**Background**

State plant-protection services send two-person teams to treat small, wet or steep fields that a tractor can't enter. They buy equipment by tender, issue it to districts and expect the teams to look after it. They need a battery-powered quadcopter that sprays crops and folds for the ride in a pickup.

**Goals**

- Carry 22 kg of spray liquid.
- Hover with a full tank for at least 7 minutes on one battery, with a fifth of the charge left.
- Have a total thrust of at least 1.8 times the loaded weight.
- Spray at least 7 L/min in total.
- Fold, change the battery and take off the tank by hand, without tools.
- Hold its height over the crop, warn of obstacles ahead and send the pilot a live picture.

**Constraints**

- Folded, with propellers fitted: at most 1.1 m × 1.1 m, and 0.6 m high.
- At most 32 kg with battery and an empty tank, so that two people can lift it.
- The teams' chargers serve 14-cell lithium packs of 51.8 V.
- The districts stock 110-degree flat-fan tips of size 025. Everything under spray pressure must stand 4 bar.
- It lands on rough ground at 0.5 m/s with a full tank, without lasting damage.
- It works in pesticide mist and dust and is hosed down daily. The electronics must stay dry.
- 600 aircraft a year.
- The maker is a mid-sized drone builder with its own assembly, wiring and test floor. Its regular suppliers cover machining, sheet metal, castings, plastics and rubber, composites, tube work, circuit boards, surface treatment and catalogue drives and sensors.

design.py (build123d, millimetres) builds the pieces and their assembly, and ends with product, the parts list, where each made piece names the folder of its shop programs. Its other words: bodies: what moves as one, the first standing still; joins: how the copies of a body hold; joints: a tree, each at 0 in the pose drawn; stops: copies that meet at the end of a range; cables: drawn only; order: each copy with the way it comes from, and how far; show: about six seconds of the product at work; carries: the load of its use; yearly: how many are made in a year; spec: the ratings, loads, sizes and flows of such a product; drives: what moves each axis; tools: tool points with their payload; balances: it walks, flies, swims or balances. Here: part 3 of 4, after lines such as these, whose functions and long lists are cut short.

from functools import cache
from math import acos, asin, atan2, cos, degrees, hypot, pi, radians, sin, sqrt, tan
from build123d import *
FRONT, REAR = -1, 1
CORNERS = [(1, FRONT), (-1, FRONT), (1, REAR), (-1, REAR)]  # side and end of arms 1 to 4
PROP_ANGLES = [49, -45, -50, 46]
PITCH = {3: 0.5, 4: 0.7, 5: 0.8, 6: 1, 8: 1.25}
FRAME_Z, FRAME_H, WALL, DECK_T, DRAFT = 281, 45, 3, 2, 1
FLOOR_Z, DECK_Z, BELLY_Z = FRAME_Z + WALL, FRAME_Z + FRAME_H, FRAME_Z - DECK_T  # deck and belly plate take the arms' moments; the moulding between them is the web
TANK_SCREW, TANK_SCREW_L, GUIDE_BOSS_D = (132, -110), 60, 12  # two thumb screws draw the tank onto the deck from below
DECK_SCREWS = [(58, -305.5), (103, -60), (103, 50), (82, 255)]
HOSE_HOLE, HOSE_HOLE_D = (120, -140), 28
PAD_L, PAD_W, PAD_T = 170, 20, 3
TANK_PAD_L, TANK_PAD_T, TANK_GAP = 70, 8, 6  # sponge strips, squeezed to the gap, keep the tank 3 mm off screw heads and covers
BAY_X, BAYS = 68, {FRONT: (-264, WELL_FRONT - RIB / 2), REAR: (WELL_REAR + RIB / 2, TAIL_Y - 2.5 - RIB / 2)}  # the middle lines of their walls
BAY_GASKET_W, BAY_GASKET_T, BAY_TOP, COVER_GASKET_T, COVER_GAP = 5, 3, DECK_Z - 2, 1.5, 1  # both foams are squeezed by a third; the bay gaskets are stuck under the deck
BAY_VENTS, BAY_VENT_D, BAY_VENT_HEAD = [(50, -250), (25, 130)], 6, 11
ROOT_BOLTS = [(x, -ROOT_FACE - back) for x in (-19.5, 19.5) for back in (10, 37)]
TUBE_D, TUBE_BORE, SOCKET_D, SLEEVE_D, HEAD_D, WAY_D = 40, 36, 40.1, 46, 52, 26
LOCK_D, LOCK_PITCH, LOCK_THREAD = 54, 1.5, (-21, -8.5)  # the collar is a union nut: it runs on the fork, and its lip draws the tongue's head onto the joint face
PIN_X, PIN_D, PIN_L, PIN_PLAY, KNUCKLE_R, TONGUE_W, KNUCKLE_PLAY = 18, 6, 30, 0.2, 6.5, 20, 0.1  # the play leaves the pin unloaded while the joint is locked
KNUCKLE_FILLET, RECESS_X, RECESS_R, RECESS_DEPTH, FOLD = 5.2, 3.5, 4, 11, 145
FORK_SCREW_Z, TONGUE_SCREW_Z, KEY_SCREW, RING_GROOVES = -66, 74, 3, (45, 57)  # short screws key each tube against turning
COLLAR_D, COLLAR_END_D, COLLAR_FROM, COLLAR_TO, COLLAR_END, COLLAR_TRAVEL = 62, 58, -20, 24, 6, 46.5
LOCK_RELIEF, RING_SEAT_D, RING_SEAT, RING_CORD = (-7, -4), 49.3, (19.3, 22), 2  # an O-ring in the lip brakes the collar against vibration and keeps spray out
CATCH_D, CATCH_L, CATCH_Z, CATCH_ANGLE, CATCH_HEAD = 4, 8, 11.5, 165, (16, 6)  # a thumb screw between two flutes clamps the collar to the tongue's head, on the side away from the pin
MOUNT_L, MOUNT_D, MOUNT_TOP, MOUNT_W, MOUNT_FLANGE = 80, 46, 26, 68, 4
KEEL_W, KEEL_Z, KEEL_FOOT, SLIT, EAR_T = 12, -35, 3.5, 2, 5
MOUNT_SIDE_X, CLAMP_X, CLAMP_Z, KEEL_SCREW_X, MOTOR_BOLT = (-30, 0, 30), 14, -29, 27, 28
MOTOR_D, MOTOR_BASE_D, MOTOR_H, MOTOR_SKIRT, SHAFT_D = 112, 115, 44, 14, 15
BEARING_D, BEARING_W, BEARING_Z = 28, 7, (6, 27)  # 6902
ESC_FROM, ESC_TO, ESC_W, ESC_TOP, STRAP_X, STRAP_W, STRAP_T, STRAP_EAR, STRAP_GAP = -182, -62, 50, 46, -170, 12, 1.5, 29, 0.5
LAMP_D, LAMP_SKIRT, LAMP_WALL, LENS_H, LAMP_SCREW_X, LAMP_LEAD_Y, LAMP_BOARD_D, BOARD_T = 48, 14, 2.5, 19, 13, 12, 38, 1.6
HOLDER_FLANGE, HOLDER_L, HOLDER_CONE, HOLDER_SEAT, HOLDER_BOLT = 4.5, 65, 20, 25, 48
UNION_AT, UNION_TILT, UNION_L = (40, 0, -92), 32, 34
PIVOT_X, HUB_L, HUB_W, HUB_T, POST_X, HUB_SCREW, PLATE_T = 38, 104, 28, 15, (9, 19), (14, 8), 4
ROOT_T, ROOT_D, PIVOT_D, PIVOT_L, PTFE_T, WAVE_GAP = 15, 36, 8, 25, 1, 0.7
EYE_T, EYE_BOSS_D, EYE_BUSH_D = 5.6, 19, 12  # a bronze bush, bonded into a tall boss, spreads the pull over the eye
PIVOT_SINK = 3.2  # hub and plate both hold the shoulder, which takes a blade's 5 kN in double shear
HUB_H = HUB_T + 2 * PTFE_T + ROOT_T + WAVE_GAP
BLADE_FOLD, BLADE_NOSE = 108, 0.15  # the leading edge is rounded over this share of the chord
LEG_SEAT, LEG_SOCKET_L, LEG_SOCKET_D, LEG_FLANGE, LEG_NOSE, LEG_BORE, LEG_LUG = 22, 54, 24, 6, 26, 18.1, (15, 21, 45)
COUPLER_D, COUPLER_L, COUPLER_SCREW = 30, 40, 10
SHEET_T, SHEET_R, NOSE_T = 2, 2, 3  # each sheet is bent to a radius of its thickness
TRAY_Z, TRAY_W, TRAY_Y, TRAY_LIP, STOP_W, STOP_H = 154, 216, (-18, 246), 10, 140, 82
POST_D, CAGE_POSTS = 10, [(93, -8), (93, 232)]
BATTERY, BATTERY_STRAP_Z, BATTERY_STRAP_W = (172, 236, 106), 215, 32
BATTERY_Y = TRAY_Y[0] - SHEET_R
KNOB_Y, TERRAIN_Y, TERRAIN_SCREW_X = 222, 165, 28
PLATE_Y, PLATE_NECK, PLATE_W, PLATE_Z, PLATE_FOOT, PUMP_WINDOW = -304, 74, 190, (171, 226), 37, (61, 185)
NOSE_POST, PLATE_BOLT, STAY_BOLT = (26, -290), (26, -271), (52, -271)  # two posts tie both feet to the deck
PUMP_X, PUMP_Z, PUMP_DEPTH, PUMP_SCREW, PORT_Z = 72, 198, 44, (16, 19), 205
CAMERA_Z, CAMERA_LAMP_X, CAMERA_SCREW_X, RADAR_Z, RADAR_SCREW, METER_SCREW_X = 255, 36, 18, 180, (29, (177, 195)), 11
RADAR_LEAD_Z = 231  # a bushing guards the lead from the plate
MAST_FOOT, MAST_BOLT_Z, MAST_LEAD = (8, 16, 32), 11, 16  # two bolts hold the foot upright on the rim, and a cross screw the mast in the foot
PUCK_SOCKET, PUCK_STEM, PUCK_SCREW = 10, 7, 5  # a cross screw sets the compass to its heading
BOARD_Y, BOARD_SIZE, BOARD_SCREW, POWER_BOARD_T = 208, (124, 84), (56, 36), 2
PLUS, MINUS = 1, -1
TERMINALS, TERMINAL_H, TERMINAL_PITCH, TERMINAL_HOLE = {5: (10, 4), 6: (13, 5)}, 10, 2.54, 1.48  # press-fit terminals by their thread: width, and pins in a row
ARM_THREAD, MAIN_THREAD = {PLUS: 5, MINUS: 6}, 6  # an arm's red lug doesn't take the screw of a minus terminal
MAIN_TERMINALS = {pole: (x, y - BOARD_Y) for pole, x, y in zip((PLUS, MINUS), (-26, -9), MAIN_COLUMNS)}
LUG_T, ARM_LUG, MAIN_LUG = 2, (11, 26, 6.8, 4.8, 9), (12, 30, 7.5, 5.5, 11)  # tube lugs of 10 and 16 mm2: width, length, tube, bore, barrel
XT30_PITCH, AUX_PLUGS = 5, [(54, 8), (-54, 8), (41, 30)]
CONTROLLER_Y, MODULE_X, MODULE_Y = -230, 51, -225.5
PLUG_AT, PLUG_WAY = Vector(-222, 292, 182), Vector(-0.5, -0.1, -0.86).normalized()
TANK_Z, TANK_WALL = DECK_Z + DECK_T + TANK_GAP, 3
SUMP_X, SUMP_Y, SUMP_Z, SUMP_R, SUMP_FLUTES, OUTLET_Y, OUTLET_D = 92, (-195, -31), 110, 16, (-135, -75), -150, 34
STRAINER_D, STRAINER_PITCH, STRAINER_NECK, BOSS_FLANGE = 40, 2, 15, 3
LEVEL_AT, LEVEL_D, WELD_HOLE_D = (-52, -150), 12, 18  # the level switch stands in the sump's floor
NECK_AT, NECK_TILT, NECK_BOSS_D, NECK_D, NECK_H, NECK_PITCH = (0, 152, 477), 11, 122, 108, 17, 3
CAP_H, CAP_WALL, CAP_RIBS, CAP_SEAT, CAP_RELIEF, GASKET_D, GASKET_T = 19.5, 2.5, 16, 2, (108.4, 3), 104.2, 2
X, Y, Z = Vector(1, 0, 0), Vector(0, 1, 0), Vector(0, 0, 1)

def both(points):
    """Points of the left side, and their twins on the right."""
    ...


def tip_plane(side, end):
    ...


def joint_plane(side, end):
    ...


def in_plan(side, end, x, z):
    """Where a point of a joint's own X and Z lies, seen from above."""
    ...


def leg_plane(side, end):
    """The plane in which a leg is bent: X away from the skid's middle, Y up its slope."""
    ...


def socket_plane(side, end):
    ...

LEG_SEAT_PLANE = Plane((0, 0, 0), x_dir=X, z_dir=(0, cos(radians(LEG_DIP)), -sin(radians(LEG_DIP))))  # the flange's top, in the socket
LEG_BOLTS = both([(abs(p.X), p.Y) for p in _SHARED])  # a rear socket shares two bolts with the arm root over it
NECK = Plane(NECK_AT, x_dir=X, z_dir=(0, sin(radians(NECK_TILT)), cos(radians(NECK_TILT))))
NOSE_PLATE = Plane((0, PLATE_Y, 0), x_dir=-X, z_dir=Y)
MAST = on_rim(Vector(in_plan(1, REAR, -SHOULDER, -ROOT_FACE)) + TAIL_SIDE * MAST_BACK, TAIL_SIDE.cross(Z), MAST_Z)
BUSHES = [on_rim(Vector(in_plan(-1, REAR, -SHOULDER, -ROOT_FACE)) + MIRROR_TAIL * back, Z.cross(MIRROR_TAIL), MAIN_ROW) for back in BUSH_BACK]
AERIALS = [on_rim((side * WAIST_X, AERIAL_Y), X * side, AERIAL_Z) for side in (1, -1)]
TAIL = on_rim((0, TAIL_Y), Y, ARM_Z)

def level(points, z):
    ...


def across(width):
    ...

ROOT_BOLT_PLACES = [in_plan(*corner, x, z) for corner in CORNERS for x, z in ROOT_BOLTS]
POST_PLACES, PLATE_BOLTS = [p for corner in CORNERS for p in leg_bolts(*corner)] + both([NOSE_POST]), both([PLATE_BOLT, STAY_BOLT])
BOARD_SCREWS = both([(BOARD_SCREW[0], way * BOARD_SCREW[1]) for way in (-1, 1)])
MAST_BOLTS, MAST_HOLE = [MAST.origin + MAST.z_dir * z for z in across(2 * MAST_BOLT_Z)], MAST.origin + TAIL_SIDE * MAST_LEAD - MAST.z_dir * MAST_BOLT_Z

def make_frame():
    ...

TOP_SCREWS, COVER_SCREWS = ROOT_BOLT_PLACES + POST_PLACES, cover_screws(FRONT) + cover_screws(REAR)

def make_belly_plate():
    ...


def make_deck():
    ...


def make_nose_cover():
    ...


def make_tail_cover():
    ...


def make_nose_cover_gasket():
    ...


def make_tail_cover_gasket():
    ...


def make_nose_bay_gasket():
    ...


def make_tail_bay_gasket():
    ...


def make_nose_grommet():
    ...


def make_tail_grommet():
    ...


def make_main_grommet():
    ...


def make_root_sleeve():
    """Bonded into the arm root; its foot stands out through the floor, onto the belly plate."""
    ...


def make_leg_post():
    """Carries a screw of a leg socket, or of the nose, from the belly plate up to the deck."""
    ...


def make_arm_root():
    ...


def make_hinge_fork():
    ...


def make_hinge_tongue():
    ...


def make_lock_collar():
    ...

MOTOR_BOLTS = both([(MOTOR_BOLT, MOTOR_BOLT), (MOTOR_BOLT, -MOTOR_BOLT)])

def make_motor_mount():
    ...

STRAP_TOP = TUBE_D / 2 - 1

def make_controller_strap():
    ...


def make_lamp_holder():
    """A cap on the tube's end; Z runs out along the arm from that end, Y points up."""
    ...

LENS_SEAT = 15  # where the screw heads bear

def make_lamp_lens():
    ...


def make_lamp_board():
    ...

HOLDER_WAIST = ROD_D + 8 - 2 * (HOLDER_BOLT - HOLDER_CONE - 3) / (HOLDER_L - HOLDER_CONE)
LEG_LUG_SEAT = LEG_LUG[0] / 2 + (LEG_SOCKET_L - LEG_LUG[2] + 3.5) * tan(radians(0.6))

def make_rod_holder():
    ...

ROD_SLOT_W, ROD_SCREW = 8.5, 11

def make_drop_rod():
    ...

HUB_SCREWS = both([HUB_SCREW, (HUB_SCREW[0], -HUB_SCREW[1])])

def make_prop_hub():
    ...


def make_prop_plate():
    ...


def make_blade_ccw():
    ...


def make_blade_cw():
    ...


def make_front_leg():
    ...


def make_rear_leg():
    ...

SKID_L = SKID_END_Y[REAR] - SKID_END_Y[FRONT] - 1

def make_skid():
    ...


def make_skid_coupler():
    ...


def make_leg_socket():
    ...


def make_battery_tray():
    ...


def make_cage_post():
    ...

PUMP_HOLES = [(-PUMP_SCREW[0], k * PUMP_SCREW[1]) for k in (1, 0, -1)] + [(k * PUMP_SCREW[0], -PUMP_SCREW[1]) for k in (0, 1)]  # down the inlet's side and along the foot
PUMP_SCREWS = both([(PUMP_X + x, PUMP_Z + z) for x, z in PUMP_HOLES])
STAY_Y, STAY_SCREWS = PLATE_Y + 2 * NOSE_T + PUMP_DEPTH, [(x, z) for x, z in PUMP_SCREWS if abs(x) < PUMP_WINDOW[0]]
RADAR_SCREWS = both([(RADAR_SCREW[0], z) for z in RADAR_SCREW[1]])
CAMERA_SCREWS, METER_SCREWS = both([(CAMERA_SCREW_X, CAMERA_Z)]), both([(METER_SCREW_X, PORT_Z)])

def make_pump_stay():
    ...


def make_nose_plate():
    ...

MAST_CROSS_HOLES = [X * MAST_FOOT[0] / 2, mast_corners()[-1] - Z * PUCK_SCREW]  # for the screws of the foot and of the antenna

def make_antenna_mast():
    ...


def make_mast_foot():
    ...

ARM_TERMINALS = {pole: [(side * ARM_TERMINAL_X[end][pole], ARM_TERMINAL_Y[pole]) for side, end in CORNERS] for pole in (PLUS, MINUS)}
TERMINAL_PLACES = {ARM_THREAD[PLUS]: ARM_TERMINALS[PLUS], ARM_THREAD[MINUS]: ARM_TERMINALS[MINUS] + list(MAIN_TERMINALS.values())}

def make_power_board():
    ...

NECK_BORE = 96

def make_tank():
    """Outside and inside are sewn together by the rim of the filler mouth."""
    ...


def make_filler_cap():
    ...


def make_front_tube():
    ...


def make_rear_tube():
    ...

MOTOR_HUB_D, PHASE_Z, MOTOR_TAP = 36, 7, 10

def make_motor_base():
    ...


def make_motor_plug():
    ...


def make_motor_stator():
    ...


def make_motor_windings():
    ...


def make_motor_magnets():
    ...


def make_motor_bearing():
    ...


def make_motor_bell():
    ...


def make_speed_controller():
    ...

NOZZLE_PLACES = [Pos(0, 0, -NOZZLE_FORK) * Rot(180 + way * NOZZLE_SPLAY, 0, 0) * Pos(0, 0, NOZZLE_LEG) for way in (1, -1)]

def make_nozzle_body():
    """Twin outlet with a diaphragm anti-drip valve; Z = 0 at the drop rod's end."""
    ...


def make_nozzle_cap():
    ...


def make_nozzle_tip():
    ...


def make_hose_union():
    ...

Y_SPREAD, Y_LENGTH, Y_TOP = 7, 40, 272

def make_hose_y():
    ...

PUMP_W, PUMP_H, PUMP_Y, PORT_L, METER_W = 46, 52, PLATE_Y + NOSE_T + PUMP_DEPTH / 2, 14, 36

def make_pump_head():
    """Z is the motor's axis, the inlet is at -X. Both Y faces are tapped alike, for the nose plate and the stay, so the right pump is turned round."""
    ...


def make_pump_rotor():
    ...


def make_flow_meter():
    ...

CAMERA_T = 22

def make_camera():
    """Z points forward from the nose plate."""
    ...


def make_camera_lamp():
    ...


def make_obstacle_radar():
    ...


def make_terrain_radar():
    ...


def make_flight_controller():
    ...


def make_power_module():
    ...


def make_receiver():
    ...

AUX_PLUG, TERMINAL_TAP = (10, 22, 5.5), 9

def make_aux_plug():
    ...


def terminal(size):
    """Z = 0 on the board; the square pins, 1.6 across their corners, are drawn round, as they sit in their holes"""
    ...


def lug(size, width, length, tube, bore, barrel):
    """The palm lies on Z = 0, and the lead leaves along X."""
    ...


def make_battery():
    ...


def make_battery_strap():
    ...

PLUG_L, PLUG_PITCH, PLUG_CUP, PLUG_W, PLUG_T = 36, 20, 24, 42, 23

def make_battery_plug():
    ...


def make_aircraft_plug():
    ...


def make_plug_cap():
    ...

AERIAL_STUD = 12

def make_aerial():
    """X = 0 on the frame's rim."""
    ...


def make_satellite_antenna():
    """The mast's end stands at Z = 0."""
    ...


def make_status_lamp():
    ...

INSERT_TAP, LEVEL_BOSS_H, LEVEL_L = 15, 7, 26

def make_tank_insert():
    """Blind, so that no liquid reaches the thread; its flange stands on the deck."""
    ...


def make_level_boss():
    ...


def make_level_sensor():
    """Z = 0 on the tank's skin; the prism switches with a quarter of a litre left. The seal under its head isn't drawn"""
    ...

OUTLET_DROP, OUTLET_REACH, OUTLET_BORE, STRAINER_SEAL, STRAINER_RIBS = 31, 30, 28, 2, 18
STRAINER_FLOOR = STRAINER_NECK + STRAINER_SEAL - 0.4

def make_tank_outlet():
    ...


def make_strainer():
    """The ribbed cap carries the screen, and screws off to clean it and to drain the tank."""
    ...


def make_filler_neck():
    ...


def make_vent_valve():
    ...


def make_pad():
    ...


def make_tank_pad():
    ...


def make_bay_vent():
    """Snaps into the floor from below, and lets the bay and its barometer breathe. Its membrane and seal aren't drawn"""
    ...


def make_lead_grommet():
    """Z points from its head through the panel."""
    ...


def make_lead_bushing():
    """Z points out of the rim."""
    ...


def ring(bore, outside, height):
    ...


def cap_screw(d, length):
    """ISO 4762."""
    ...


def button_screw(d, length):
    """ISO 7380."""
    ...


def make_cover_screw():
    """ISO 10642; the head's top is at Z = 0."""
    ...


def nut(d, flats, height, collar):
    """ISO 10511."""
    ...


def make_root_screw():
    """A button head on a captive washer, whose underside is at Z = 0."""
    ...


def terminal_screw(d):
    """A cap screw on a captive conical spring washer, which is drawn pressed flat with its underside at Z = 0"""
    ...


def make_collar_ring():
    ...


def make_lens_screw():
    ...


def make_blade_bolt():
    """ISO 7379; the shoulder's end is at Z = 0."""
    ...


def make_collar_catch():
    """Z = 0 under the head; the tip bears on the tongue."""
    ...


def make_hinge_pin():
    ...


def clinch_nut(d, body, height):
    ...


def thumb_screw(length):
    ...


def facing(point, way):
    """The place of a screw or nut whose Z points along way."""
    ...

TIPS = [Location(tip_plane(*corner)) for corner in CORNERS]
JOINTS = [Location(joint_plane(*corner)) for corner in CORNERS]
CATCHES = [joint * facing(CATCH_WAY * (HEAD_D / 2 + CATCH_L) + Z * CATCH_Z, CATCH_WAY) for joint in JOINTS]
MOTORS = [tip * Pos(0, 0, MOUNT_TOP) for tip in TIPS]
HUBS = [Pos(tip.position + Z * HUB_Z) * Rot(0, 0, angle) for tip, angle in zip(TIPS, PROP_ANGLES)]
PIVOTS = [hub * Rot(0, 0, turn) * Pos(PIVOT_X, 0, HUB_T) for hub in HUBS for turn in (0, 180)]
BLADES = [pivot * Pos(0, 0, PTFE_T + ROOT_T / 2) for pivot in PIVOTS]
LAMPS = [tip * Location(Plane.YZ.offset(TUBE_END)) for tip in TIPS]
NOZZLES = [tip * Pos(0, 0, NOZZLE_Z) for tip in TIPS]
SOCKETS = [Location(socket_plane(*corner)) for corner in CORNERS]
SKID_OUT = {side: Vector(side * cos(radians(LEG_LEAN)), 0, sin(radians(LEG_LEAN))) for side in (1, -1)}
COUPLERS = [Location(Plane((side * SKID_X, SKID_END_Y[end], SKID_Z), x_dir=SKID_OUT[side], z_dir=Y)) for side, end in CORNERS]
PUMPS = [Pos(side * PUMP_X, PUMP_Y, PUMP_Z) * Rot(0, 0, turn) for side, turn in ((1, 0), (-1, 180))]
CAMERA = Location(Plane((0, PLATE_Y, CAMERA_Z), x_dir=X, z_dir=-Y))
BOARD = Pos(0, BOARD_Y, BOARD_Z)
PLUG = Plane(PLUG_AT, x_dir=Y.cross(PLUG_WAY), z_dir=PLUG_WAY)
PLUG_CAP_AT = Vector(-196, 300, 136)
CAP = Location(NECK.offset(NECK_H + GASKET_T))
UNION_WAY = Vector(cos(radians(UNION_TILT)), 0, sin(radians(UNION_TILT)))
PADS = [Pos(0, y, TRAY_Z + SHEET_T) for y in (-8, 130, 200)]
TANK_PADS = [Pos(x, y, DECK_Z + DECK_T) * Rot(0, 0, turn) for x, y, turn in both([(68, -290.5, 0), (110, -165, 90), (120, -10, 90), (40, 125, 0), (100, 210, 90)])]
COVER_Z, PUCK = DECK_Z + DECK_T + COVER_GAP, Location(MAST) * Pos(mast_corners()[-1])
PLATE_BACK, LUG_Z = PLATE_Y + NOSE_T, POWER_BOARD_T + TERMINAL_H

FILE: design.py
MAST_BACKS = [bolt - MAST.x_dir * WALL for bolt in MAST_BOLTS]
ROOT_SCREWS = [in_plan(side, end, x, z) for side, end in CORNERS for x, z in ROOT_BOLTS if end == FRONT or x > 0]
LEG_SCREWS = [place * Location(LEG_SEAT_PLANE) * Pos(x, y, -LEG_FLANGE) for place in SOCKETS for x, y in LEG_BOLTS]

if __name__ == "__main__":
    root, fork, tongue, collar, pin = make_arm_root(), make_hinge_fork(), make_hinge_tongue(), make_lock_collar(), make_hinge_pin()
    front_tube, rear_tube, mount, esc, strap = make_front_tube(), make_rear_tube(), make_motor_mount(), make_speed_controller(), make_controller_strap()
    base, stator, windings, magnets, bearing, bell = make_motor_base(), make_motor_stator(), make_motor_windings(), make_motor_magnets(), make_motor_bearing(), make_motor_bell()
    hub, plate, blade_cw, blade_ccw, blade_bolt = make_prop_hub(), make_prop_plate(), make_blade_cw(), make_blade_ccw(), make_blade_bolt()
    lamp_holder, lamp_board, lens, lens_screw = make_lamp_holder(), make_lamp_board(), make_lamp_lens(), make_lens_screw()
    holder, rod, nozzle, nozzle_cap, nozzle_tip, union = make_rod_holder(), make_drop_rod(), make_nozzle_body(), make_nozzle_cap(), make_nozzle_tip(), make_hose_union()
    socket, front_leg, rear_leg, skid, coupler, post = make_leg_socket(), make_front_leg(), make_rear_leg(), make_skid(), make_skid_coupler(), make_cage_post()
    pump, pump_rotor, camera_lamp, aerial, hose_y, pad, bushing = make_pump_head(), make_pump_rotor(), make_camera_lamp(), make_aerial(), make_hose_y(), make_pad(), make_lead_bushing()
    sleeve, leg_post, root_screw, cover_screw, cover_nut = make_root_sleeve(), make_leg_post(), make_root_screw(), make_cover_screw(), clinch_nut(3, 6.3, 1.5)
    collar_ring, motor_plug, eye_bush, tank_pad, tank_insert = make_collar_ring(), make_motor_plug(), ring(PIVOT_D + 0.02, EYE_BUSH_D, ROOT_T), make_tank_pad(), make_tank_insert()
    bay_vent, nose_grommet, tail_grommet, lead_grommet, tank_screw = make_bay_vent(), make_nose_grommet(), make_tail_grommet(), make_lead_grommet(), thumb_screw(TANK_SCREW_L)
    terminal_5, terminal_6, terminal_screw_5, terminal_screw_6 = terminal(5), terminal(6), terminal_screw(5), terminal_screw(6)
    plus_lug, minus_lug, main_lug = lug(ARM_THREAD[PLUS], *ARM_LUG), lug(ARM_THREAD[MINUS], *ARM_LUG), lug(MAIN_THREAD, *MAIN_LUG)
    aux_plug, ptfe, wave, insert_4, insert_3 = make_aux_plug(), ring(8.4, 16, PTFE_T), ring(8.4, 16, 0.5), ring(4, 5, -8), ring(3, 4, -5)
    plate_nut, mast_washer, catch = clinch_nut(4, 7.9, 2), ring(4.3, 9, 0.8), make_collar_catch()
    assembly = Compound(children=[
        Pos() * make_frame(),  # Frame-1
        Pos(0, 0, DECK_Z) * make_deck(),  # Deck-1
        Pos(0, 0, BELLY_Z) * make_belly_plate(),  # Belly plate-1
        *[Pos(x, y, DECK_Z) * insert_4 for x, y in both(DECK_SCREWS)],  # Deck insert
        *[Pos(x, y, DECK_Z + DECK_T) * button_screw(4, 8) for x, y in both(DECK_SCREWS)],  # Deck screw
        *[facing((x, y, FRAME_Z), -Z) * insert_4 for x, y in both(DECK_SCREWS)],  # Belly insert
        *[facing((x, y, BELLY_Z), -Z) * button_screw(4, 8) for x, y in both(DECK_SCREWS)],  # Belly screw
        Pos(0, 0, DECK_Z - BAY_GASKET_T) * make_nose_bay_gasket(),  # Nose bay gasket-1
        Pos(0, 0, DECK_Z - BAY_GASKET_T) * make_tail_bay_gasket(),  # Tail bay gasket-1
        *[Pos(side * BAY_X, 0, 0) * nose_grommet for side in (1, -1)],  # Nose grommet
        *[Pos(side * BAY_X, 0, 0) * tail_grommet for side in (1, -1)],  # Tail grommet
        Pos(-BAY_X, 0, 0) * make_main_grommet(),  # Main grommet-1
        *[Pos(x, y, FRAME_Z) * bay_vent for x, y in BAY_VENTS],  # Bay vent
        Pos(0, 0, DECK_Z + DECK_T) * make_nose_cover_gasket(),  # Nose cover gasket-1
        Pos(0, 0, DECK_Z + DECK_T) * make_tail_cover_gasket(),  # Tail cover gasket-1
        Pos(0, 0, COVER_Z) * make_nose_cover(),  # Nose cover-1
        Pos(0, 0, COVER_Z) * make_tail_cover(),  # Tail cover-1
        *[facing((x, y, DECK_Z), -Z) * cover_nut for x, y in COVER_SCREWS],  # Cover nut
        *[Pos(x, y, COVER_Z + DECK_T) * cover_screw for x, y in COVER_SCREWS],  # Cover screw
        *[place * pad for place in PADS],  # Pad
        *[place * tank_pad for place in TANK_PADS],  # Tank pad
        *[joint * root for joint in JOINTS],  # Arm root
        *[Pos(x, y, FRAME_Z) * sleeve for x, y in ROOT_BOLT_PLACES],  # Root sleeve
        *[Pos(x, y, FRAME_Z) * leg_post for x, y in POST_PLACES],  # Leg post
        *[Pos(x, y, DECK_Z + DECK_T) * button_screw(5, 12) for x, y in TOP_SCREWS],  # Top screw
        *[facing((x, y, BELLY_Z), -Z) * root_screw for x, y in ROOT_SCREWS],  # Root screw
        *[joint * fork for joint in JOINTS],  # Hinge fork
        *[joint * tongue for joint in JOINTS],  # Hinge tongue
        *[joint * facing((PIN_X, -PIN_L / 2, 0), Y) * pin for joint in JOINTS],  # Hinge pin
        *[joint * collar for joint in JOINTS],  # Lock collar
        *[joint * Pos(0, 0, sum(RING_SEAT) / 2) * collar_ring for joint in JOINTS],  # Collar ring
        *[place * catch for place in CATCHES],  # Collar catch
        *[joint * facing((way * SLEEVE_D / 2, 0, FORK_SCREW_Z), X * way) * button_screw(KEY_SCREW, 5) for joint in JOINTS for way in (1, -1)],  # Fork screw
        *[joint * facing((way * SLEEVE_D / 2, 0, TONGUE_SCREW_Z), X * way) * button_screw(KEY_SCREW, 5) for joint in JOINTS for way in (1, -1)],  # Tongue screw
        *[tip * front_tube for tip in TIPS[:2]],  # Front tube
        *[tip * rear_tube for tip in TIPS[2:]],  # Rear tube
        *[tip * mount for tip in TIPS],  # Motor mount
        *[tip * facing((x, way * MOUNT_D / 2, 0), Y * way) * button_screw(KEY_SCREW, 5) for tip in TIPS for x in MOUNT_SIDE_X for way in (1, -1)],  # Mount screw
        *[tip * facing((x, KEEL_W / 2 + SLIT + EAR_T, CLAMP_Z), Y) * cap_screw(4, 16) for tip in TIPS for x in across(2 * CLAMP_X)],  # Clamp screw
        *[motor * base for motor in MOTORS],  # Motor base
        *[motor * stator for motor in MOTORS],  # Motor stator
        *[motor * windings for motor in MOTORS],  # Motor windings
        *[motor * motor_plug for motor in MOTORS],  # Motor plug
        *[motor * Pos(0, 0, z) * bearing for motor in MOTORS for z in BEARING_Z],  # Motor bearing
        *[place * Pos(0, 0, -MOTOR_H) * bell for place in HUBS],  # Motor bell
        *[place * Pos(0, 0, -MOTOR_H) * magnets for place in HUBS],  # Motor magnets
        *[motor * facing((x, y, -MOUNT_FLANGE), -Z) * cap_screw(4, 12) for motor in MOTORS for x, y in MOTOR_BOLTS if x > 0],  # Motor screw
        *[motor * facing((x, y, -MOUNT_FLANGE - 4), -Z) * cap_screw(4, 16) for motor in MOTORS for x, y in MOTOR_BOLTS if x < 0],  # Controller screw
        *[tip * esc for tip in TIPS],  # Speed controller
        *[tip * Pos(STRAP_X, 0, 0) * strap for tip in TIPS],  # Controller strap
        *[tip * facing((STRAP_X, y, STRAP_TOP - STRAP_T), -Z) * button_screw(3, 8) for tip in TIPS for y in across(2 * STRAP_EAR)],  # Strap screw
        *[place * hub for place in HUBS],  # Prop hub
        *[place * Pos(0, 0, HUB_H) * plate for place in HUBS],  # Prop plate
        *[place * Pos(x, y, HUB_H + PLATE_T) * cap_screw(4, 45) for place in HUBS for x, y in HUB_SCREWS],  # Hub screw
        *[place * blade_cw for place in BLADES[:2] + BLADES[6:]],  # Blade CW
        *[place * blade_ccw for place in BLADES[2:6]],  # Blade CCW
        *[pivot * Pos(0, 0, PTFE_T) * eye_bush for pivot in PIVOTS],  # Blade bush
        *[pivot * Pos(0, 0, -PIVOT_SINK) * blade_bolt for pivot in PIVOTS],  # Blade bolt
        *[pivot * Pos(0, 0, z) * ptfe for pivot in PIVOTS for z in (0, PTFE_T + ROOT_T)],  # Blade washer
        *[pivot * Pos(0, 0, 2 * PTFE_T + ROOT_T) * wave for pivot in PIVOTS],  # Wave washer
        *[lamp * lamp_holder for lamp in LAMPS],  # Lamp holder
        *[lamp * Pos(0, 0, LAMP_WALL) * lamp_board for lamp in LAMPS],  # Lamp board
        *[lamp * Pos(0, 0, LAMP_WALL) * lens for lamp in LAMPS],  # Lamp lens
        *[lamp * Pos(x, 0, LAMP_WALL + LENS_SEAT) * lens_screw for lamp in LAMPS for x in across(2 * LAMP_SCREW_X)],  # Lens screw
        *[tip * Pos(0, 0, KEEL_Z) * holder for tip in TIPS],  # Rod holder
        *[tip * facing((x, 0, KEEL_Z - HOLDER_FLANGE), -Z) * cap_screw(4, 12) for tip in TIPS for x in across(2 * KEEL_SCREW_X)],  # Holder screw
        *[tip * Pos(0, 0, KEEL_Z - HOLDER_SEAT) * rod for tip in TIPS],  # Drop rod
        *[tip * facing((HOLDER_WAIST / 2, 0, KEEL_Z - HOLDER_BOLT), X) * button_screw(3, 30) for tip in TIPS],  # Rod bolt
        *[tip * facing((-HOLDER_WAIST / 2, 0, KEEL_Z - HOLDER_BOLT), -X) * nut(3, 5.5, 2.4, 1.5) for tip in TIPS],  # Rod nut
        *[place * nozzle for place in NOZZLES],  # Nozzle body
        *[place * facing((13, 0, ROD_SCREW), X) * button_screw(3, 8) for place in NOZZLES],  # Nozzle screw
        *[place * outlet * nozzle_cap for place in NOZZLES for outlet in NOZZLE_PLACES],  # Nozzle cap
        *[place * outlet * nozzle_tip for place in NOZZLES for outlet in NOZZLE_PLACES],  # Nozzle tip
        *[tip * facing(UNION_AT, UNION_WAY) * union for tip in TIPS],  # Hose union
        *[place * socket for place in SOCKETS],  # Leg socket
        *[facing(place.position, -Z) * cap_screw(5, 20) for place in LEG_SCREWS],  # Leg screw
        *[place * facing((LEG_LUG_SEAT, 5 - LEG_LUG[1], LEG_LUG[2]), X) * cap_screw(4, 16) for place in SOCKETS],  # Pinch screw
        *[Location(leg_plane(side, FRONT)) * front_leg for side in (1, -1)],  # Front leg
        *[Location(leg_plane(side, REAR)) * rear_leg for side in (1, -1)],  # Rear leg
        *[place * Pos(0, 0, SKID_L / 2 + 0.5) * skid for place in COUPLERS[:2]],  # Skid
        *[place * coupler for place in COUPLERS],  # Skid coupler
        *[place * facing((COUPLER_D / 2, 0, z), X) * button_screw(4, 30) for place in COUPLERS for z in across(2 * COUPLER_SCREW)],  # Coupler screw
        Pos(0, 0, TRAY_Z) * make_battery_tray(),  # Battery tray-1
        *[Pos(x, y, TRAY_Z + SHEET_T) * post for x, y in both(CAGE_POSTS)],  # Cage post
        *[facing((x, y, z), way) * cap_screw(5, 12) for z, way in ((FRAME_Z, Z), (TRAY_Z, -Z)) for x, y in both(CAGE_POSTS)],  # Post screw
        Pos(0, BATTERY_Y, TRAY_Z + SHEET_T + PAD_T) * make_battery(),  # Battery-1
        Pos(0, BATTERY_Y, BATTERY_STRAP_Z) * make_battery_strap(),  # Battery strap-1
        facing((0, KNOB_Y, TRAY_Z), -Z) * clinch_nut(6, 11, 4),  # Clinch nut-1
        facing((0, KNOB_Y, TRAY_Z - 4), -Z) * thumb_screw(20),  # Stop knob-1
        Pos(0, TERRAIN_Y, TRAY_Z) * make_terrain_radar(),  # Terrain radar-1
        *[Pos(x, TERRAIN_Y, TRAY_Z + SHEET_T) * button_screw(3, 8) for x in across(2 * TERRAIN_SCREW_X)],  # Terrain screw
        Location(NOSE_PLATE) * make_nose_plate(),  # Nose plate-1
        Location(Plane((0, STAY_Y, 0), x_dir=X, z_dir=-Y)) * make_pump_stay(),  # Pump stay-1
        *[Pos(x, y, FRAME_Z) * cap_screw(4, 12) for x, y in PLATE_BOLTS],  # Plate bolt
        *[facing(place, -Z) * plate_nut for place in both([(*PLATE_BOLT, BELLY_Z - 2 * NOSE_T), (*STAY_BOLT, BELLY_Z - NOSE_T)])],  # Plate nut
        *[facing((x, y, BELLY_Z - 2 * NOSE_T), -Z) * cap_screw(5, 20) for x, y in both([NOSE_POST])],  # Nose screw
        *[facing((x, STAY_Y, z), Y) * button_screw(3, 10) for x, z in STAY_SCREWS],  # Stay screw
        *[place * pump for place in PUMPS],  # Pump head
        *[place * pump_rotor for place in PUMPS],  # Pump rotor
        Pos(0, PUMP_Y, PORT_Z) * make_flow_meter(),  # Flow meter-1
        *[facing((x, PLATE_Y, z), -Y) * button_screw(3, 10) for x, z in PUMP_SCREWS + METER_SCREWS],  # Pump screw
        CAMERA * make_camera(),  # Camera-1
        *[CAMERA * Pos(x, 0, CAMERA_T - 3) * camera_lamp for x in across(2 * CAMERA_LAMP_X)],  # Camera lamp
        CAMERA * Pos(0, RADAR_Z - CAMERA_Z, 0) * make_obstacle_radar(),  # Obstacle radar-1
        facing((0, PLATE_BACK, RADAR_LEAD_Z), -Y) * lead_grommet,  # Plate bushing-1
        facing(MAST_HOLE, -MAST.x_dir) * lead_grommet,  # Rim bushing-1
        *[facing((x, PLATE_BACK, z), Y) * button_screw(3, 10) for x, z in CAMERA_SCREWS + RADAR_SCREWS],  # Sensor screw
        *[Pos(x, y, Y_TOP) * hose_y for x, y in both([HOSE_HOLE])],  # Hose Y
        *[BOARD * Pos(x, y, 0) * insert_3 for x, y in BOARD_SCREWS],  # Board insert
        BOARD * make_power_board(),  # Power board-1
        *[BOARD * Pos(x, y, POWER_BOARD_T) * button_screw(3, 6) for x, y in BOARD_SCREWS],  # Board screw
        *[BOARD * Pos(x, y, POWER_BOARD_T) * terminal_5 for x, y in TERMINAL_PLACES[5]],  # Terminal M5
        *[BOARD * Pos(x, y, POWER_BOARD_T) * terminal_6 for x, y in TERMINAL_PLACES[6]],  # Terminal M6
        *[BOARD * Pos(x, y, LUG_Z) * Rot(0, 0, -90) * plus_lug for x, y in ARM_TERMINALS[PLUS]],  # Plus lug
        *[BOARD * Pos(x, y, LUG_Z) * Rot(0, 0, -90) * minus_lug for x, y in ARM_TERMINALS[MINUS]],  # Minus lug
        *[BOARD * Pos(x, y, LUG_Z) * Rot(0, 0, 180) * main_lug for x, y in MAIN_TERMINALS.values()],  # Main lug
        *[BOARD * Pos(x, y, LUG_Z + LUG_T) * terminal_screw_5 for x, y in TERMINAL_PLACES[5]],  # Terminal screw M5
        *[BOARD * Pos(x, y, LUG_Z + LUG_T) * terminal_screw_6 for x, y in TERMINAL_PLACES[6]],  # Terminal screw M6
        *[BOARD * Pos(x, y, POWER_BOARD_T) * aux_plug for x, y in AUX_PLUGS],  # Aux plug
        *[Location(Plane(place.origin, x_dir=place.z_dir, z_dir=place.x_dir)) * bushing for place in BUSHES],  # Lead bushing
        Pos(0, CONTROLLER_Y, FLOOR_Z) * make_flight_controller(),  # Flight controller-1
        Pos(MODULE_X, MODULE_Y, FLOOR_Z) * make_power_module(),  # Power module-1
        Pos(-MODULE_X, MODULE_Y, FLOOR_Z) * make_receiver(),  # Receiver-1
        *[Location(place) * aerial for place in AERIALS],  # Aerial
        Location(MAST) * make_antenna_mast(),  # Antenna mast-1
        *[facing(place.origin - place.x_dir * WALL, -place.x_dir) * nut(6, 10, 5.2, 1.8) for place in AERIALS],  # Aerial nut
        Location(MAST) * make_mast_foot(),  # Mast foot-1
        Location(MAST) * facing(MAST_CROSS_HOLES[0] + Y * MAST_FOOT[1] / 2, Y) * button_screw(3, 10),  # Mast screw-1
        *[facing(bolt + MAST.x_dir * MAST_FOOT[0], MAST.x_dir) * button_screw(4, 20) for bolt in MAST_BOLTS],  # Mast bolt
        *[facing(back, -MAST.x_dir) * mast_washer for back in MAST_BACKS],  # Mast washer
        *[facing(back - MAST.x_dir * 0.8, -MAST.x_dir) * nut(4, 7, 3.2, 1.8) for back in MAST_BACKS],  # Mast nut
        PUCK * make_satellite_antenna(),  # Satellite antenna-1
        PUCK * facing((0, PUCK_STEM, -PUCK_SCREW), Y) * button_screw(3, 10),  # Antenna screw-1
        Location(TAIL) * make_status_lamp(),  # Status lamp-1
        Location(PLUG) * make_battery_plug(),  # Battery plug-1
        Location(PLUG) * make_aircraft_plug(),  # Aircraft plug-1
        Pos(PLUG_CAP_AT) * make_plug_cap(),  # Plug cap-1
        Pos() * make_tank(),  # Tank-1
        *[Pos(x, y, TANK_Z) * tank_insert for x, y in both([TANK_SCREW])],  # Tank insert
        *[facing((x, y, BELLY_Z), -Z) * tank_screw for x, y in both([TANK_SCREW])],  # Tank screw
        Pos(0, OUTLET_Y, SUMP_Z) * make_tank_outlet(),  # Tank outlet-1
        Pos(0, OUTLET_Y, SUMP_Z - STRAINER_FLOOR) * ring(OUTLET_BORE + 1, STRAINER_D - 1, STRAINER_SEAL),  # Strainer seal-1
        Pos(0, OUTLET_Y, SUMP_Z) * make_strainer(),  # Strainer-1
        Pos(*LEVEL_AT, SUMP_Z) * make_level_boss(),  # Level boss-1
        Pos(*LEVEL_AT, SUMP_Z) * make_level_sensor(),  # Level sensor-1
        Location(NECK) * make_filler_neck(),  # Filler neck-1
        CAP * make_filler_cap(),  # Filler cap-1
        CAP * ring(NECK_BORE, GASKET_D, -GASKET_T),  # Cap gasket-1
        CAP * make_vent_valve(),  # Vent valve-1
    ])


# Product

def made(folder, material, finish, **more):
    return {"folder": folder, "material": material, "finish": finish, **more}


def bought(name, material, finish, grams, **more):
    return {"bought": name, "material": material, "finish": finish, "grams": grams, **more}


def standard(name, finish="blackened steel"):
    return {"bought": name, "finish": finish}


def locked(name, finish="blackened steel"):
    """A standard screw with a locking patch on its thread."""
    return standard(name + ", nylon patch", finish)


def thread(d, start, way, length, male=False, pitch=None):
    return {"male": male, "d": d, "pitch": pitch or PITCH[d], "from": list(Vector(start)), "to": list(Vector(start) + way * length)}


ALU, SHEET, NYLON, ANODISED, BLACK = "aluminium 6061-T6", "aluminium 5052-H32", "PA6-GF30", "black anodised", "black plastic"
BLADE, EPDM = "PPS-GF40", "rubber EPDM"
MOTOR = "brushless outrunner motor 10118, 80 KV, 14S, 108 A, 27 kg thrust, sensorless, with phase plug"
PUMP = "brushless motor 14S 52 V 60 W with driver and diaphragm pump, 4 L/min, 4 bar"
NOZZLE = "twin flat-fan nozzle 110-025 with anti-drip valve and bayonet caps"
CAMERA_UNIT = "FPV camera 12 V with two LED lamps"
PIECES = {
    "Frame": made("frame", NYLON, BLACK),
    "Deck": made("deck", ALU, ANODISED),
    "Belly plate": made("belly_plate", ALU, ANODISED),
    "Nose cover": made("nose_cover", ALU, ANODISED),
    "Tail cover": made("tail_cover", ALU, ANODISED),
    "Nose cover gasket": made("nose_cover_gasket", "foam", "black rubber"),
    "Tail cover gasket": made("tail_cover_gasket", "foam", "black rubber"),
    "Nose bay gasket": made("nose_bay_gasket", "foam", "black rubber"),
    "Tail bay gasket": made("tail_bay_gasket", "foam", "black rubber"),
    "Nose grommet": made("nose_grommet", EPDM, "black rubber"),
    "Tail grommet": made("tail_grommet", EPDM, "black rubber"),
    "Main grommet": made("main_grommet", EPDM, "black rubber"),
    "Root sleeve": made("root_sleeve", ALU, "aluminium"),
    "Leg post": made("leg_post", ALU, "aluminium"),
    "Arm root": made("arm_root", "aluminium A380", "black paint"),
    "Hinge fork": made("hinge_fork", ALU, ANODISED, threads=[thread(LOCK_D, (0, 0, LOCK_THREAD[1]), -Z, LOCK_THREAD[1] - LOCK_THREAD[0], True, LOCK_PITCH)]),
    "Hinge tongue": made("hinge_tongue", ALU, ANODISED),
    "Lock collar": made("lock_collar", ALU, ANODISED, threads=[thread(LOCK_D, (0, 0, COLLAR_FROM), Z, LOCK_RELIEF[0] - COLLAR_FROM, pitch=LOCK_PITCH)]),
    "Motor mount": made("motor_mount", ALU, ANODISED),
    "Controller strap": made("controller_strap", SHEET, ANODISED),
    "Prop hub": made("prop_hub", ALU, ANODISED),
    "Prop plate": made("prop_plate", ALU, ANODISED),
    "Blade CW": made("blade_cw", BLADE, "#3a3a3c plastic"),
    "Blade CCW": made("blade_ccw", BLADE, "#3a3a3c plastic"),
    "Lamp holder": made("lamp_holder", NYLON, BLACK),
    "Lamp board": made("lamp_board", "FR4", "white plastic"),
    "Lamp lens": made("lamp_lens", "PC", "clear"),
    "Rod holder": made("rod_holder", NYLON, BLACK),
    "Drop rod": made("drop_rod", ALU, ANODISED),
    "Leg socket": made("leg_socket", "aluminium A380", "black paint"),

    "Front leg": made("front_leg", ALU, ANODISED),
    "Rear leg": made("rear_leg", ALU, ANODISED),
    "Skid": made("skid", ALU, ANODISED),
    "Skid coupler": made("skid_coupler", ALU, ANODISED),
    "Battery tray": made("battery_tray", SHEET, ANODISED),
    "Cage post": made("cage_post", ALU, ANODISED),
    "Nose plate": made("nose_plate", SHEET, ANODISED),
    "Pump stay": made("pump_stay", SHEET, ANODISED),
    "Antenna mast": made("antenna_mast", SHEET, ANODISED),
    "Mast foot": made("mast_foot", ALU, ANODISED),
    "Power board": made("power_board", "FR4", "green plastic"),
    "Tank": made("tank", "HDPE", "#f0141e plastic"),
    "Filler cap": made("filler_cap", "PP", BLACK, threads=[thread(NECK_D, (0, 0, CAP_WALL - CAP_H), Z, CAP_H - CAP_WALL - CAP_SEAT - CAP_RELIEF[1], pitch=NECK_PITCH)]),
    "Front tube": bought("3K carbon fibre tube 40 x 36 x 343, drilled", "carbon fibre", "#202022 plastic", 125),
    "Rear tube": bought("3K carbon fibre tube 40 x 36 x 388, drilled", "carbon fibre", "#202022 plastic", 142),
    "Motor base": bought(MOTOR, "aluminium", ANODISED, 150, threads=[thread(4, p, Z, MOTOR_TAP) for p in level(MOTOR_BOLTS, 0)]),
    "Motor stator": bought(MOTOR, "electrical steel", "steel", 330),
    "Motor windings": bought(MOTOR, "copper", "copper", 230),
    "Motor plug": bought(MOTOR, "PA6", BLACK, 8),
    "Motor bearing": bought(MOTOR, "bearing steel", "steel", 16),
    "Motor bell": bought(MOTOR, "aluminium and steel", ANODISED, 250, threads=[thread(4, p, -Z, 9) for p in level(HUB_SCREWS, MOTOR_H)]),
    "Motor magnets": bought(MOTOR, "neodymium", "nickel", 110),
    "Speed controller": bought("FOC speed controller 14S 108 A, potted, with phase socket, leads and 12 V lamp output", "aluminium", ANODISED, 280, threads=[thread(3, (STRAP_X, y, STRAP_TOP + STRAP_GAP), Z, 8 - STRAP_GAP) for y in across(2 * STRAP_EAR)]),
    "Blade bolt": bought("shoulder screw 8 x 25, M6, ISO 7379, 12.9, thread lock", "alloy steel 12.9", "blackened steel", 17, threads=[thread(6, (0, 0, -2.6), -Z, 8.4, True)]),
    "Blade bush": bought("solid bronze bush 8 x 12 x 15", "phosphor bronze", "bronze", 8.3),
    "Blade washer": bought("ptfe washer M8, 8.4 x 16 x 1", "ptfe", "white plastic", 0.3),
    "Nozzle body": bought(NOZZLE, "acetal", BLACK, 52, threads=[thread(3, (13, 0, ROD_SCREW), -X, 5)]),
    "Nozzle cap": bought(NOZZLE, "acetal", "#e8281e plastic", 7),
    "Nozzle tip": bought(NOZZLE, "acetal", "#f5a623 plastic", 2),
    "Hose union": bought("push-in reducing union 8 to 6 mm, 10 bar", "acetal", BLACK, 6),
    "Hose Y": bought("push-in Y fitting 8 mm, 10 bar", "acetal", BLACK, 10),
    "Pump head": bought(PUMP, "PP and aluminium", BLACK, 290, threads=[thread(3, (x, way * 22, z), Y * -way, 9) for x, z in PUMP_HOLES for way in (1, -1)]),
    "Pump rotor": bought(PUMP, "aluminium and steel", ANODISED, 70),
    "Flow meter": bought("flow meter 5 V, 1 to 10 L/min, one inlet 12 mm and two outlets", "acetal", BLACK, 70, threads=[thread(3, (x, -22, 0), Y, 9) for x, _ in METER_SCREWS]),
    "Level sensor": bought("optical liquid level switch 5 V, M12 x 1, with FKM seal and socket", "polysulfone", BLACK, 8, threads=[thread(LEVEL_D, (0, 0, TANK_WALL), -Z, TANK_WALL + LEVEL_BOSS_H, True, 1)]),
    "Level boss": bought("spin-weld boss M12 x 1", "HDPE", "white plastic", 3, threads=[thread(LEVEL_D, (0, 0, -LEVEL_BOSS_H), Z, TANK_WALL + LEVEL_BOSS_H, pitch=1)]),
    "Camera": bought(CAMERA_UNIT, "ASA", BLACK, 85, threads=[thread(3, p, Z, 9) for p in both([(CAMERA_SCREW_X, 0, 0)])]),
    "Camera lamp": bought(CAMERA_UNIT, "PC", "#fbf8dc plastic", 3),
    "Obstacle radar": bought("obstacle radar 24 GHz 12 V 2 W", "ASA", BLACK, 110, threads=[thread(3, (x, z - RADAR_Z, 0), Z, 9) for x, z in RADAR_SCREWS]),
    "Terrain radar": bought("terrain radar 24 GHz 12 V 2 W", "ASA", BLACK, 90, threads=[thread(3, p, -Z, 9) for p in both([(TERRAIN_SCREW_X, 0, 0)])]),
    "Flight controller": bought("agricultural flight controller 5 V with IMU and barometer, on its adhesive pad", "aluminium", ANODISED, 87),
    "Power module": bought("power module and CAN hub 14S to 5 V 3 A and 12 V 3 A, fused, on its adhesive pad", "aluminium", ANODISED, 41),
    "Receiver": bought("radio and video receiver 2.4 GHz 12 V with powered camera port, on its adhesive pad", "ABS", "grey plastic", 25),
    "Aerial": bought("rod aerial 2.4 GHz with bulkhead stud", "TPE", BLACK, 14, threads=[thread(6, (0, 0, 0), -X, AERIAL_STUD, True)]),
    "Satellite antenna": bought("GNSS antenna with compass 5 V", "ASA", "white plastic", 35),
    "Status lamp": bought("LED status lamp 5 V, self-adhesive", "PC", BLACK, 8),
    "Battery": bought("lithium battery 14S 51.8 V 22 Ah 1140 Wh 25C, with protection board, fuse and thermistor", "lithium polymer", "#a9dbe2 plastic", 7200),
    "Battery strap": bought("hook and loop strap 32 mm with buckle", "nylon webbing", "dark grey fabric", 40, flexible=True),
    "Battery plug": bought("anti-spark connector QS12, female, 250 A, 500 A peak", "PA6", "#f2c21a plastic", 55),
    "Aircraft plug": bought("anti-spark connector QS12, male, 250 A, 500 A peak", "PA6", BLACK, 55),
    "Plug cap": bought("dust cap for the connector, on its tether", "TPE", BLACK, 4),
    **{f"Terminal M{d}": bought(f"press-fit power terminal M{d}, {width} x {width}, {pins * pins} pins, {amps} A", "brass, tinned", "tin", grams, threads=[thread(d, (0, 0, TERMINAL_H), -Z, TERMINAL_TAP)])
       for (d, (width, pins)), amps, grams in zip(TERMINALS.items(), (160, 180), (8, 13))},
    **{f"Terminal screw M{d}": bought(f"cap screw M{d} x 10 with captive conical spring washer, 8.8", "steel 8.8", "zinc steel", grams, threads=[thread(d, (0, 0, 0), -Z, 9, True)]) for d, grams in ((5, 4), (6, 6))},
    "Plus lug": bought("bare ring terminal 10 mm2, M5", "copper, tinned", "tin", 3.6),  # every lug's barrel is sleeved with heat-shrink tube, which isn't drawn
    "Minus lug": bought("bare ring terminal 10 mm2, M6", "copper, tinned", "tin", 3.6),
    "Main lug": bought("bare ring terminal 16 mm2, M6", "copper, tinned", "tin", 4.9),
    "Aux plug": bought("XT30 board socket with plug, 15 A", "PA6", "#f2c21a plastic", 3),
    "Lead bushing": bought("strain relief bushing, hole 14 x 12.6, round cord 8", "PA6", BLACK, 2.1),
    **{name: bought("split snap-in grommet, hole 9, panel 3, round cord 3", "TPE", BLACK, 0.4) for name in ("Plate bushing", "Rim bushing")},
    "Pad": bought("self-adhesive EPDM strip 20 x 3 x 170", "rubber EPDM", "black rubber", 8),
    "Tank pad": bought("self-adhesive EPDM sponge strip 20 x 8 x 70", "foam", "black rubber", 2),
    "Bay vent": bought("snap-in membrane vent for a hole of 6 mm, IP67", "PA6", BLACK, 0.4),
    "Tank insert": bought("spin-weld blind insert with stainless M6 thread", "HDPE", "#f0141e plastic", 9, threads=[thread(6, (0, 0, -TANK_GAP), Z, INSERT_TAP)]),
    "Tank screw": bought("knurled thumb screw M6 x 60, with collar, head 24 x 15, nylon patch", "stainless steel 304", "blackened steel", 39, threads=[thread(6, (0, 0, -TANK_SCREW_L), Z, 24, True)]),
    "Tank outlet": bought("spin-weld tank outlet M40 x 2", "HDPE", "white plastic", 12, threads=[thread(STRAINER_D, (0, 0, -STRAINER_NECK), Z, STRAINER_NECK - BOSS_FLANGE, True, STRAINER_PITCH)]),
    "Strainer": bought("screw-on suction strainer M40 x 2, 50 mesh, with swivel elbow and self-sealing 12 mm coupling", "PP", "white plastic", 28,
                       threads=[thread(STRAINER_D, (0, 0, -BOSS_FLANGE - 2), -Z, STRAINER_FLOOR - BOSS_FLANGE - 2, pitch=STRAINER_PITCH)]),
    "Strainer seal": bought("flat FKM washer 39 x 29 x 2", "rubber FKM", "black rubber", 2),
    "Filler neck": bought("spin-weld tank neck M108 x 3", "HDPE", "#f0141e plastic", 36, threads=[thread(NECK_D, (0, 0, NECK_H), -Z, NECK_H - 1.5, True, NECK_PITCH)]),
    "Cap gasket": bought("closed-cell FKM foam gasket 105 x 96 x 3", "foam", "black rubber", 2),  # drawn as it sits: 0.8 tight in the cap, and squeezed to 2 when the cap's shoulder meets the neck
    "Vent valve": bought("duckbill vent valve 10 mm", "rubber FKM", "black rubber", 1, flexible=True),
    "Stop knob": bought("knurled thumb screw M6 x 20, with collar, head 24 x 15", "aluminium", ANODISED, 11, threads=[thread(6, (0, 0, 0), -Z, 20, True)]),
    "Hinge pin": bought("hardened dowel pin 6 m6 x 30, stainless steel C1, ISO 8734", "stainless steel 420", "stainless steel", 6.6),
    "Collar catch": bought("knurled thumb screw M4 x 8, head 16 x 6, with brass tip, nylon patch", "stainless steel 304", "stainless steel", 10, threads=[thread(CATCH_D, (0, 0, -CATCH_L), Z, CATCH_L, True)]),
    "Collar ring": standard("ORING 45x2", "black rubber"),  # drawn as it sits, stretched over the tongue
    "Wave washer": standard("DIN137 M8"),  # its wave is pressed from 1.7 to 0.7 and is drawn flat
    "Clinch nut": standard("CLINCH M6", "stainless steel"),
    "Cover nut": standard("CLINCH M3", "stainless steel"),
    **{name: standard("INSERT M4x8", "brass") for name in ("Deck insert", "Belly insert")},
    "Board insert": standard("INSERT M3x5", "brass"),
    "Lens screw": standard("TAPPING 2.9x22"),
    "Plate nut": standard("CLINCH M4", "stainless steel"),
    "Rod nut": standard("ISO10511 M3"),
    "Aerial nut": standard("ISO7040 M6"),
    "Mast bolt": standard("ISO7380 M4x20"),
    "Mast washer": standard("ISO7089 M4"),
    "Mast nut": standard("ISO10511 M4"),
    "Root screw": bought("button head screw M5 x 12 with captive washer 15 x 1, 10.9, nylon patch", "alloy steel 10.9", "blackened steel", 4, threads=[thread(5, (0, 0, 0), -Z, 11, True)]),
    "Top screw": locked("ISO7380 M5x12"),
    "Post screw": locked("ISO4762 M5x12"),
    **{name: locked("ISO4762 M5x20") for name in ("Leg screw", "Nose screw")},
    "Cover screw": locked("ISO10642 M3x8", "stainless steel"),
    **{name: locked("ISO7380 M4x8") for name in ("Deck screw", "Belly screw")},
    "Coupler screw": locked("ISO7380 M4x30"),
    "Rod bolt": standard("ISO7380 M3x30"),
    "Board screw": locked("ISO7380 M3x6", "stainless steel"),
    "Hub screw": locked("ISO4762 M4x45"),
    **{name: locked("ISO7380 M3x5", "stainless steel") for name in ("Fork screw", "Tongue screw", "Mount screw")},
    **{name: locked("ISO7380 M3x8", "stainless steel") for name in ("Strap screw", "Nozzle screw", "Terrain screw")},
    **{name: locked("ISO7380 M3x10", "stainless steel") for name in ("Pump screw", "Stay screw", "Sensor screw", "Antenna screw", "Mast screw")},
    **{name: locked("ISO4762 M4x12") for name in ("Motor screw", "Holder screw", "Plate bolt")},
    **{name: locked("ISO4762 M4x16") for name in ("Clamp screw", "Controller screw", "Pinch screw")},
}


def xyz(point):
    return [round(v, 4) for v in Vector(point)]


def run(name, first, last=None):
    return [f"{name}-{n}" for n in range(first, (last or first) + 1)]


def of(k, *names, each=1):
    """The copies that belong to arm, blade or side k."""
    return [copy for name in names for copy in run(name, each * (k - 1) + 1, each * k)]


ARMS, SIDES = list(enumerate(CORNERS, 1)), [(1, 1), (2, -1)]
TUBES = dict(enumerate(run("Front tube", 1, 2) + run("Rear tube", 1, 2), 1))
BLADE_COPIES = dict(enumerate(run("Blade CW", 1, 2) + run("Blade CCW", 1, 4) + run("Blade CW", 3, 4), 1))
SPIN = {1: -1, 2: 1, 3: 1, 4: -1}  # anticlockwise from above is 1
UNLOCKED = 360 * COLLAR_TRAVEL / LOCK_PITCH
CATCH_FREE, CATCH_OUT = 360, 360 * ((COLLAR_D - HEAD_D) / 2 + 1) / PITCH[CATCH_D]  # one turn frees the collar
CAP_OFF, TANK_LIFT = 360 * (NECK_H + 3) / NECK_PITCH, DECK_Z - SUMP_Z + 50  # suction hose and level switch are unplugged before the tank is lifted
TANK_FREE = 360 * (BELLY_Z + TANK_SCREW_L - DECK_Z - DECK_T + 1) / PITCH[6]
STOWED = {FRONT: 120, REAR: FOLD}  # both arms of a side folded together


def blades_back(k):
    """Lays both blades along their arm."""
    inward = -tip_plane(*CORNERS[k - 1]).x_dir
    angle = degrees(atan2(inward.Y, inward.X)) - PROP_ANGLES[k - 1]
    return {f"blade {2 * k - 1 + n}": round((angle + 180 * n + 180) % 360 - 180, 1) for n in (0, 1)}


def motor_parts(k):
    return of(k, "Motor base", "Motor stator", "Motor windings", "Motor plug") + of(k, "Motor bearing", each=2)


def nozzle_parts(k):
    return of(k, "Nozzle body") + of(k, "Nozzle cap", "Nozzle tip", each=2)


TANK_FITTINGS = ["Tank outlet-1", "Filler neck-1", "Level boss-1", *run("Tank insert", 1, 2)]
BAY_GASKETS, TERMINAL_COPIES = ["Nose bay gasket-1", "Tail bay gasket-1"], run("Terminal M5", 1, 4) + run("Terminal M6", 1, 6)
BODIES = {"frame": ["Frame-1"], "tank": ["Tank-1", *TANK_FITTINGS, "Strainer-1", "Strainer seal-1", "Level sensor-1"], "cap": ["Filler cap-1", "Cap gasket-1", "Vent valve-1"],
          "pump 1": ["Pump rotor-1"], "pump 2": ["Pump rotor-2"], "main plug": ["Battery plug-1", "Aircraft plug-1"]}
AXES = [{"name": "tank", "type": "slide", "on": "frame", "moves": "tank", "at": [0, OUTLET_Y, TANK_Z], "axis": [0, 0, 1], "range": [0, TANK_LIFT], "comes_out": True, "lifts_off": True,
         "after": {f"tank screw {k}": TANK_FREE for k, _ in SIDES}},  # bolted down in flight; it lifts off once both thumb screws are out
        {"name": "cap", "type": "screw", "on": "tank", "moves": "cap", "at": xyz(CAP.position), "axis": xyz(NECK.z_dir), "pitch": NECK_PITCH, "range": [0, CAP_OFF], "comes_out": True},
        {"name": "main plug", "type": "ball", "on": "frame", "moves": "main plug", "at": xyz(PLUG_AT - PLUG_WAY * PLUG_L), "axis": xyz(PLUG_WAY), "slack": True}]
STOPS, DRIVES = [], []
JOINS = [*[[copy, "Tank-1", "weld"] for copy in TANK_FITTINGS], ["Cap gasket-1", "Filler cap-1", "press"], ["Vent valve-1", "Filler cap-1", "snap"],
         ["Clinch nut-1", "Battery tray-1", "press"], *[[copy, "Deck-1", "press"] for copy in run("Cover nut", 1, len(COVER_SCREWS))],  # clinched: the sheet flows into a groove in the shank
         *[[copy, plate, "press"] for k, plate in enumerate(("Nose plate-1", "Pump stay-1"), 1) for copy in of(k, "Plate nut", each=2)],
         ["Battery strap-1", "Battery-1", "tie"],  # buckled round the battery and the tray's front stop
         *[[copy, "Frame-1", "press"] for copy in run("Deck insert", 1, 8) + run("Belly insert", 1, 8) + run("Board insert", 1, 4)],  # knurled and heat-set
         *[[copy, "Frame-1", "snap"] for copy in run("Lead bushing", 1, 2) + run("Bay vent", 1, 2) + ["Rim bushing-1"]], ["Plate bushing-1", "Nose plate-1", "snap"],
         *[[copy, "Frame-1", "glue"] for copy in ("Flight controller-1", "Power module-1", "Receiver-1", "Status lamp-1")],
         *[[copy, "Deck-1", "glue"] for copy in run("Tank pad", 1, len(TANK_PADS)) + BAY_GASKETS], *[[copy, "Battery tray-1", "glue"] for copy in run("Pad", 1, len(PADS))],
         *[[copy, "Power board-1", "solder"] for copy in run("Aux plug", 1, 3)], *[[copy, "Power board-1", "press"] for copy in TERMINAL_COPIES],
         *[[f"Leg socket-{k}", copy, "clamp"] for k, copy in enumerate(run("Front leg", 1, 2) + run("Rear leg", 1, 2), 1)]]
for k, side in SIDES:
    BODIES[f"tank screw {k}"] = of(k, "Tank screw")
    AXES.append({"name": f"tank screw {k}", "type": "screw", "on": "tank", "moves": f"tank screw {k}", "at": [side * TANK_SCREW[0], TANK_SCREW[1], BELLY_Z], "axis": [0, 0, -1], "pitch": PITCH[6],
                 "range": [0, TANK_FREE], "comes_out": True})
    AXES.append({"name": f"pump {k}", "type": "hinge", "on": "frame", "moves": f"pump {k}", "at": xyz(PUMPS[k - 1].position), "axis": [0, 0, 1]})
    DRIVES.append({"joint": f"pump {k}", "by": of(k, "Pump head", "Pump rotor"), "rated": 0.16, "peak": 0.3, "speed": 18000})
for k, corner in ARMS:
    joint = joint_plane(*corner)
    BODIES[f"arm {k}"] = [TUBES[k], *of(k, "Hinge tongue", "Motor mount", "Speed controller", "Controller strap", "Lamp holder", "Lamp board", "Lamp lens", "Rod holder", "Drop rod", "Rod bolt", "Rod nut",
                                        "Nozzle screw", "Hose union"), *motor_parts(k), *nozzle_parts(k), *of(k, "Mount screw", each=6),
                          *of(k, "Tongue screw", "Clamp screw", "Motor screw", "Controller screw", "Strap screw", "Lens screw", "Holder screw", each=2)]
    BODIES[f"collar {k}"] = of(k, "Lock collar", "Collar ring")
    BODIES[f"catch {k}"] = of(k, "Collar catch")
    BODIES[f"rotor {k}"] = of(k, "Motor bell", "Motor magnets", "Prop hub", "Prop plate") + of(k, "Blade bolt", "Wave washer", each=2) + of(k, "Hub screw", "Blade washer", each=4)
    AXES += [{"name": f"fold {k}", "type": "hinge", "on": "frame", "moves": f"arm {k}", "at": xyz(joint.origin + joint.x_dir * PIN_X), "axis": xyz(joint.y_dir), "range": [0, FOLD],
              "after": {f"catch {k}": CATCH_FREE, f"collar {k}": UNLOCKED, **blades_back(k)}, "holds_by": of(k, "Lock collar", "Hinge fork")},
             {"name": f"collar {k}", "type": "screw", "on": f"arm {k}", "moves": f"collar {k}", "at": xyz(joint.origin), "axis": xyz(joint.z_dir), "pitch": LOCK_PITCH, "range": [0, UNLOCKED], "comes_out": True,
              "after": {f"catch {k}": CATCH_FREE}},
             {"name": f"catch {k}", "type": "screw", "on": f"collar {k}", "moves": f"catch {k}", "at": xyz(CATCHES[k - 1].position), "axis": xyz(Plane(CATCHES[k - 1]).z_dir), "pitch": PITCH[CATCH_D],
              "range": [0, CATCH_OUT], "comes_out": True},
             {"name": f"rotor {k}", "type": "hinge", "on": f"arm {k}", "moves": f"rotor {k}", "at": xyz(HUBS[k - 1].position), "axis": [0, 0, SPIN[k]]}]
    STOPS += [{"joint": f"fold {k}", "at": angle, "between": of(k, "Hinge tongue", "Hinge fork")} for angle in (0, FOLD)]
    DRIVES.append({"joint": f"rotor {k}", "by": of(k, "Motor stator", "Motor magnets"), "rated": 7, "peak": 12.9, "speed": 24840})  # 80 rpm/V at 51.8 V, 108 A
    JOINS += [[*of(k, "Arm root", "Hinge fork"), "glue"], [*of(k, "Hinge pin", "Hinge fork"), "glue"], [TUBES[k], *of(k, "Hinge tongue"), "glue"], [*of(k, "Motor mount"), TUBES[k], "clamp"],
              [*of(k, "Lamp holder"), TUBES[k], "glue"], [*of(k, "Controller strap"), TUBES[k], "clamp"], *[[copy, f"Arm root-{k}", "glue"] for copy in of(k, "Root sleeve", each=4)]]
    for n in (2 * k - 1, 2 * k):
        BODIES[f"blade {n}"] = [BLADE_COPIES[n], f"Blade bush-{n}"]
        JOINS.append([f"Blade bush-{n}", BLADE_COPIES[n], "glue"])
        AXES.append({"name": f"blade {n}", "type": "hinge", "on": f"rotor {k}", "moves": f"blade {n}", "at": xyz(BLADES[n - 1].position), "axis": [0, 0, 1], "range": [-BLADE_FOLD, BLADE_FOLD],
                     "holds_by": [f"Blade washer-{2 * n}", BLADE_COPIES[n]]})
        STOPS += [{"joint": f"blade {n}", "at": angle, "between": [BLADE_COPIES[n], f"Prop hub-{k}"]} for angle in (-BLADE_FOLD, BLADE_FOLD)]


# Order of assembly

def put(copies, way=None, travel=60):
    step = {"put": [copies] if isinstance(copies, str) else copies}
    return step if way is None else {**step, "from": xyz(way), "travel": travel}


def group(name, steps, way, travel):
    return [{"group": name, "steps": steps}, put("@" + name, way, travel)]


def gear_steps(k, side):
    ends = [(k, FRONT, f"Front leg-{k}"), (k + 2, REAR, f"Rear leg-{k}")]
    steps = [put(f"Skid-{k}")]
    for n, end, tube in ends:
        socket = socket_plane(side, end)
        steps += [put(of(n, "Skid coupler"), Y * end, 30), put(tube, Y * end, 30), put(of(n, "Coupler screw", each=2), SKID_OUT[side], 40),
                  put(of(n, "Leg socket"), -socket.z_dir, 45), put(of(n, "Pinch screw"), socket.x_dir, 25)]
    return [*group(f"landing gear {k}", steps, -Z, 80), put(of(k, "Leg screw", each=4) + of(k + 2, "Leg screw", each=4), -Z, 20)]
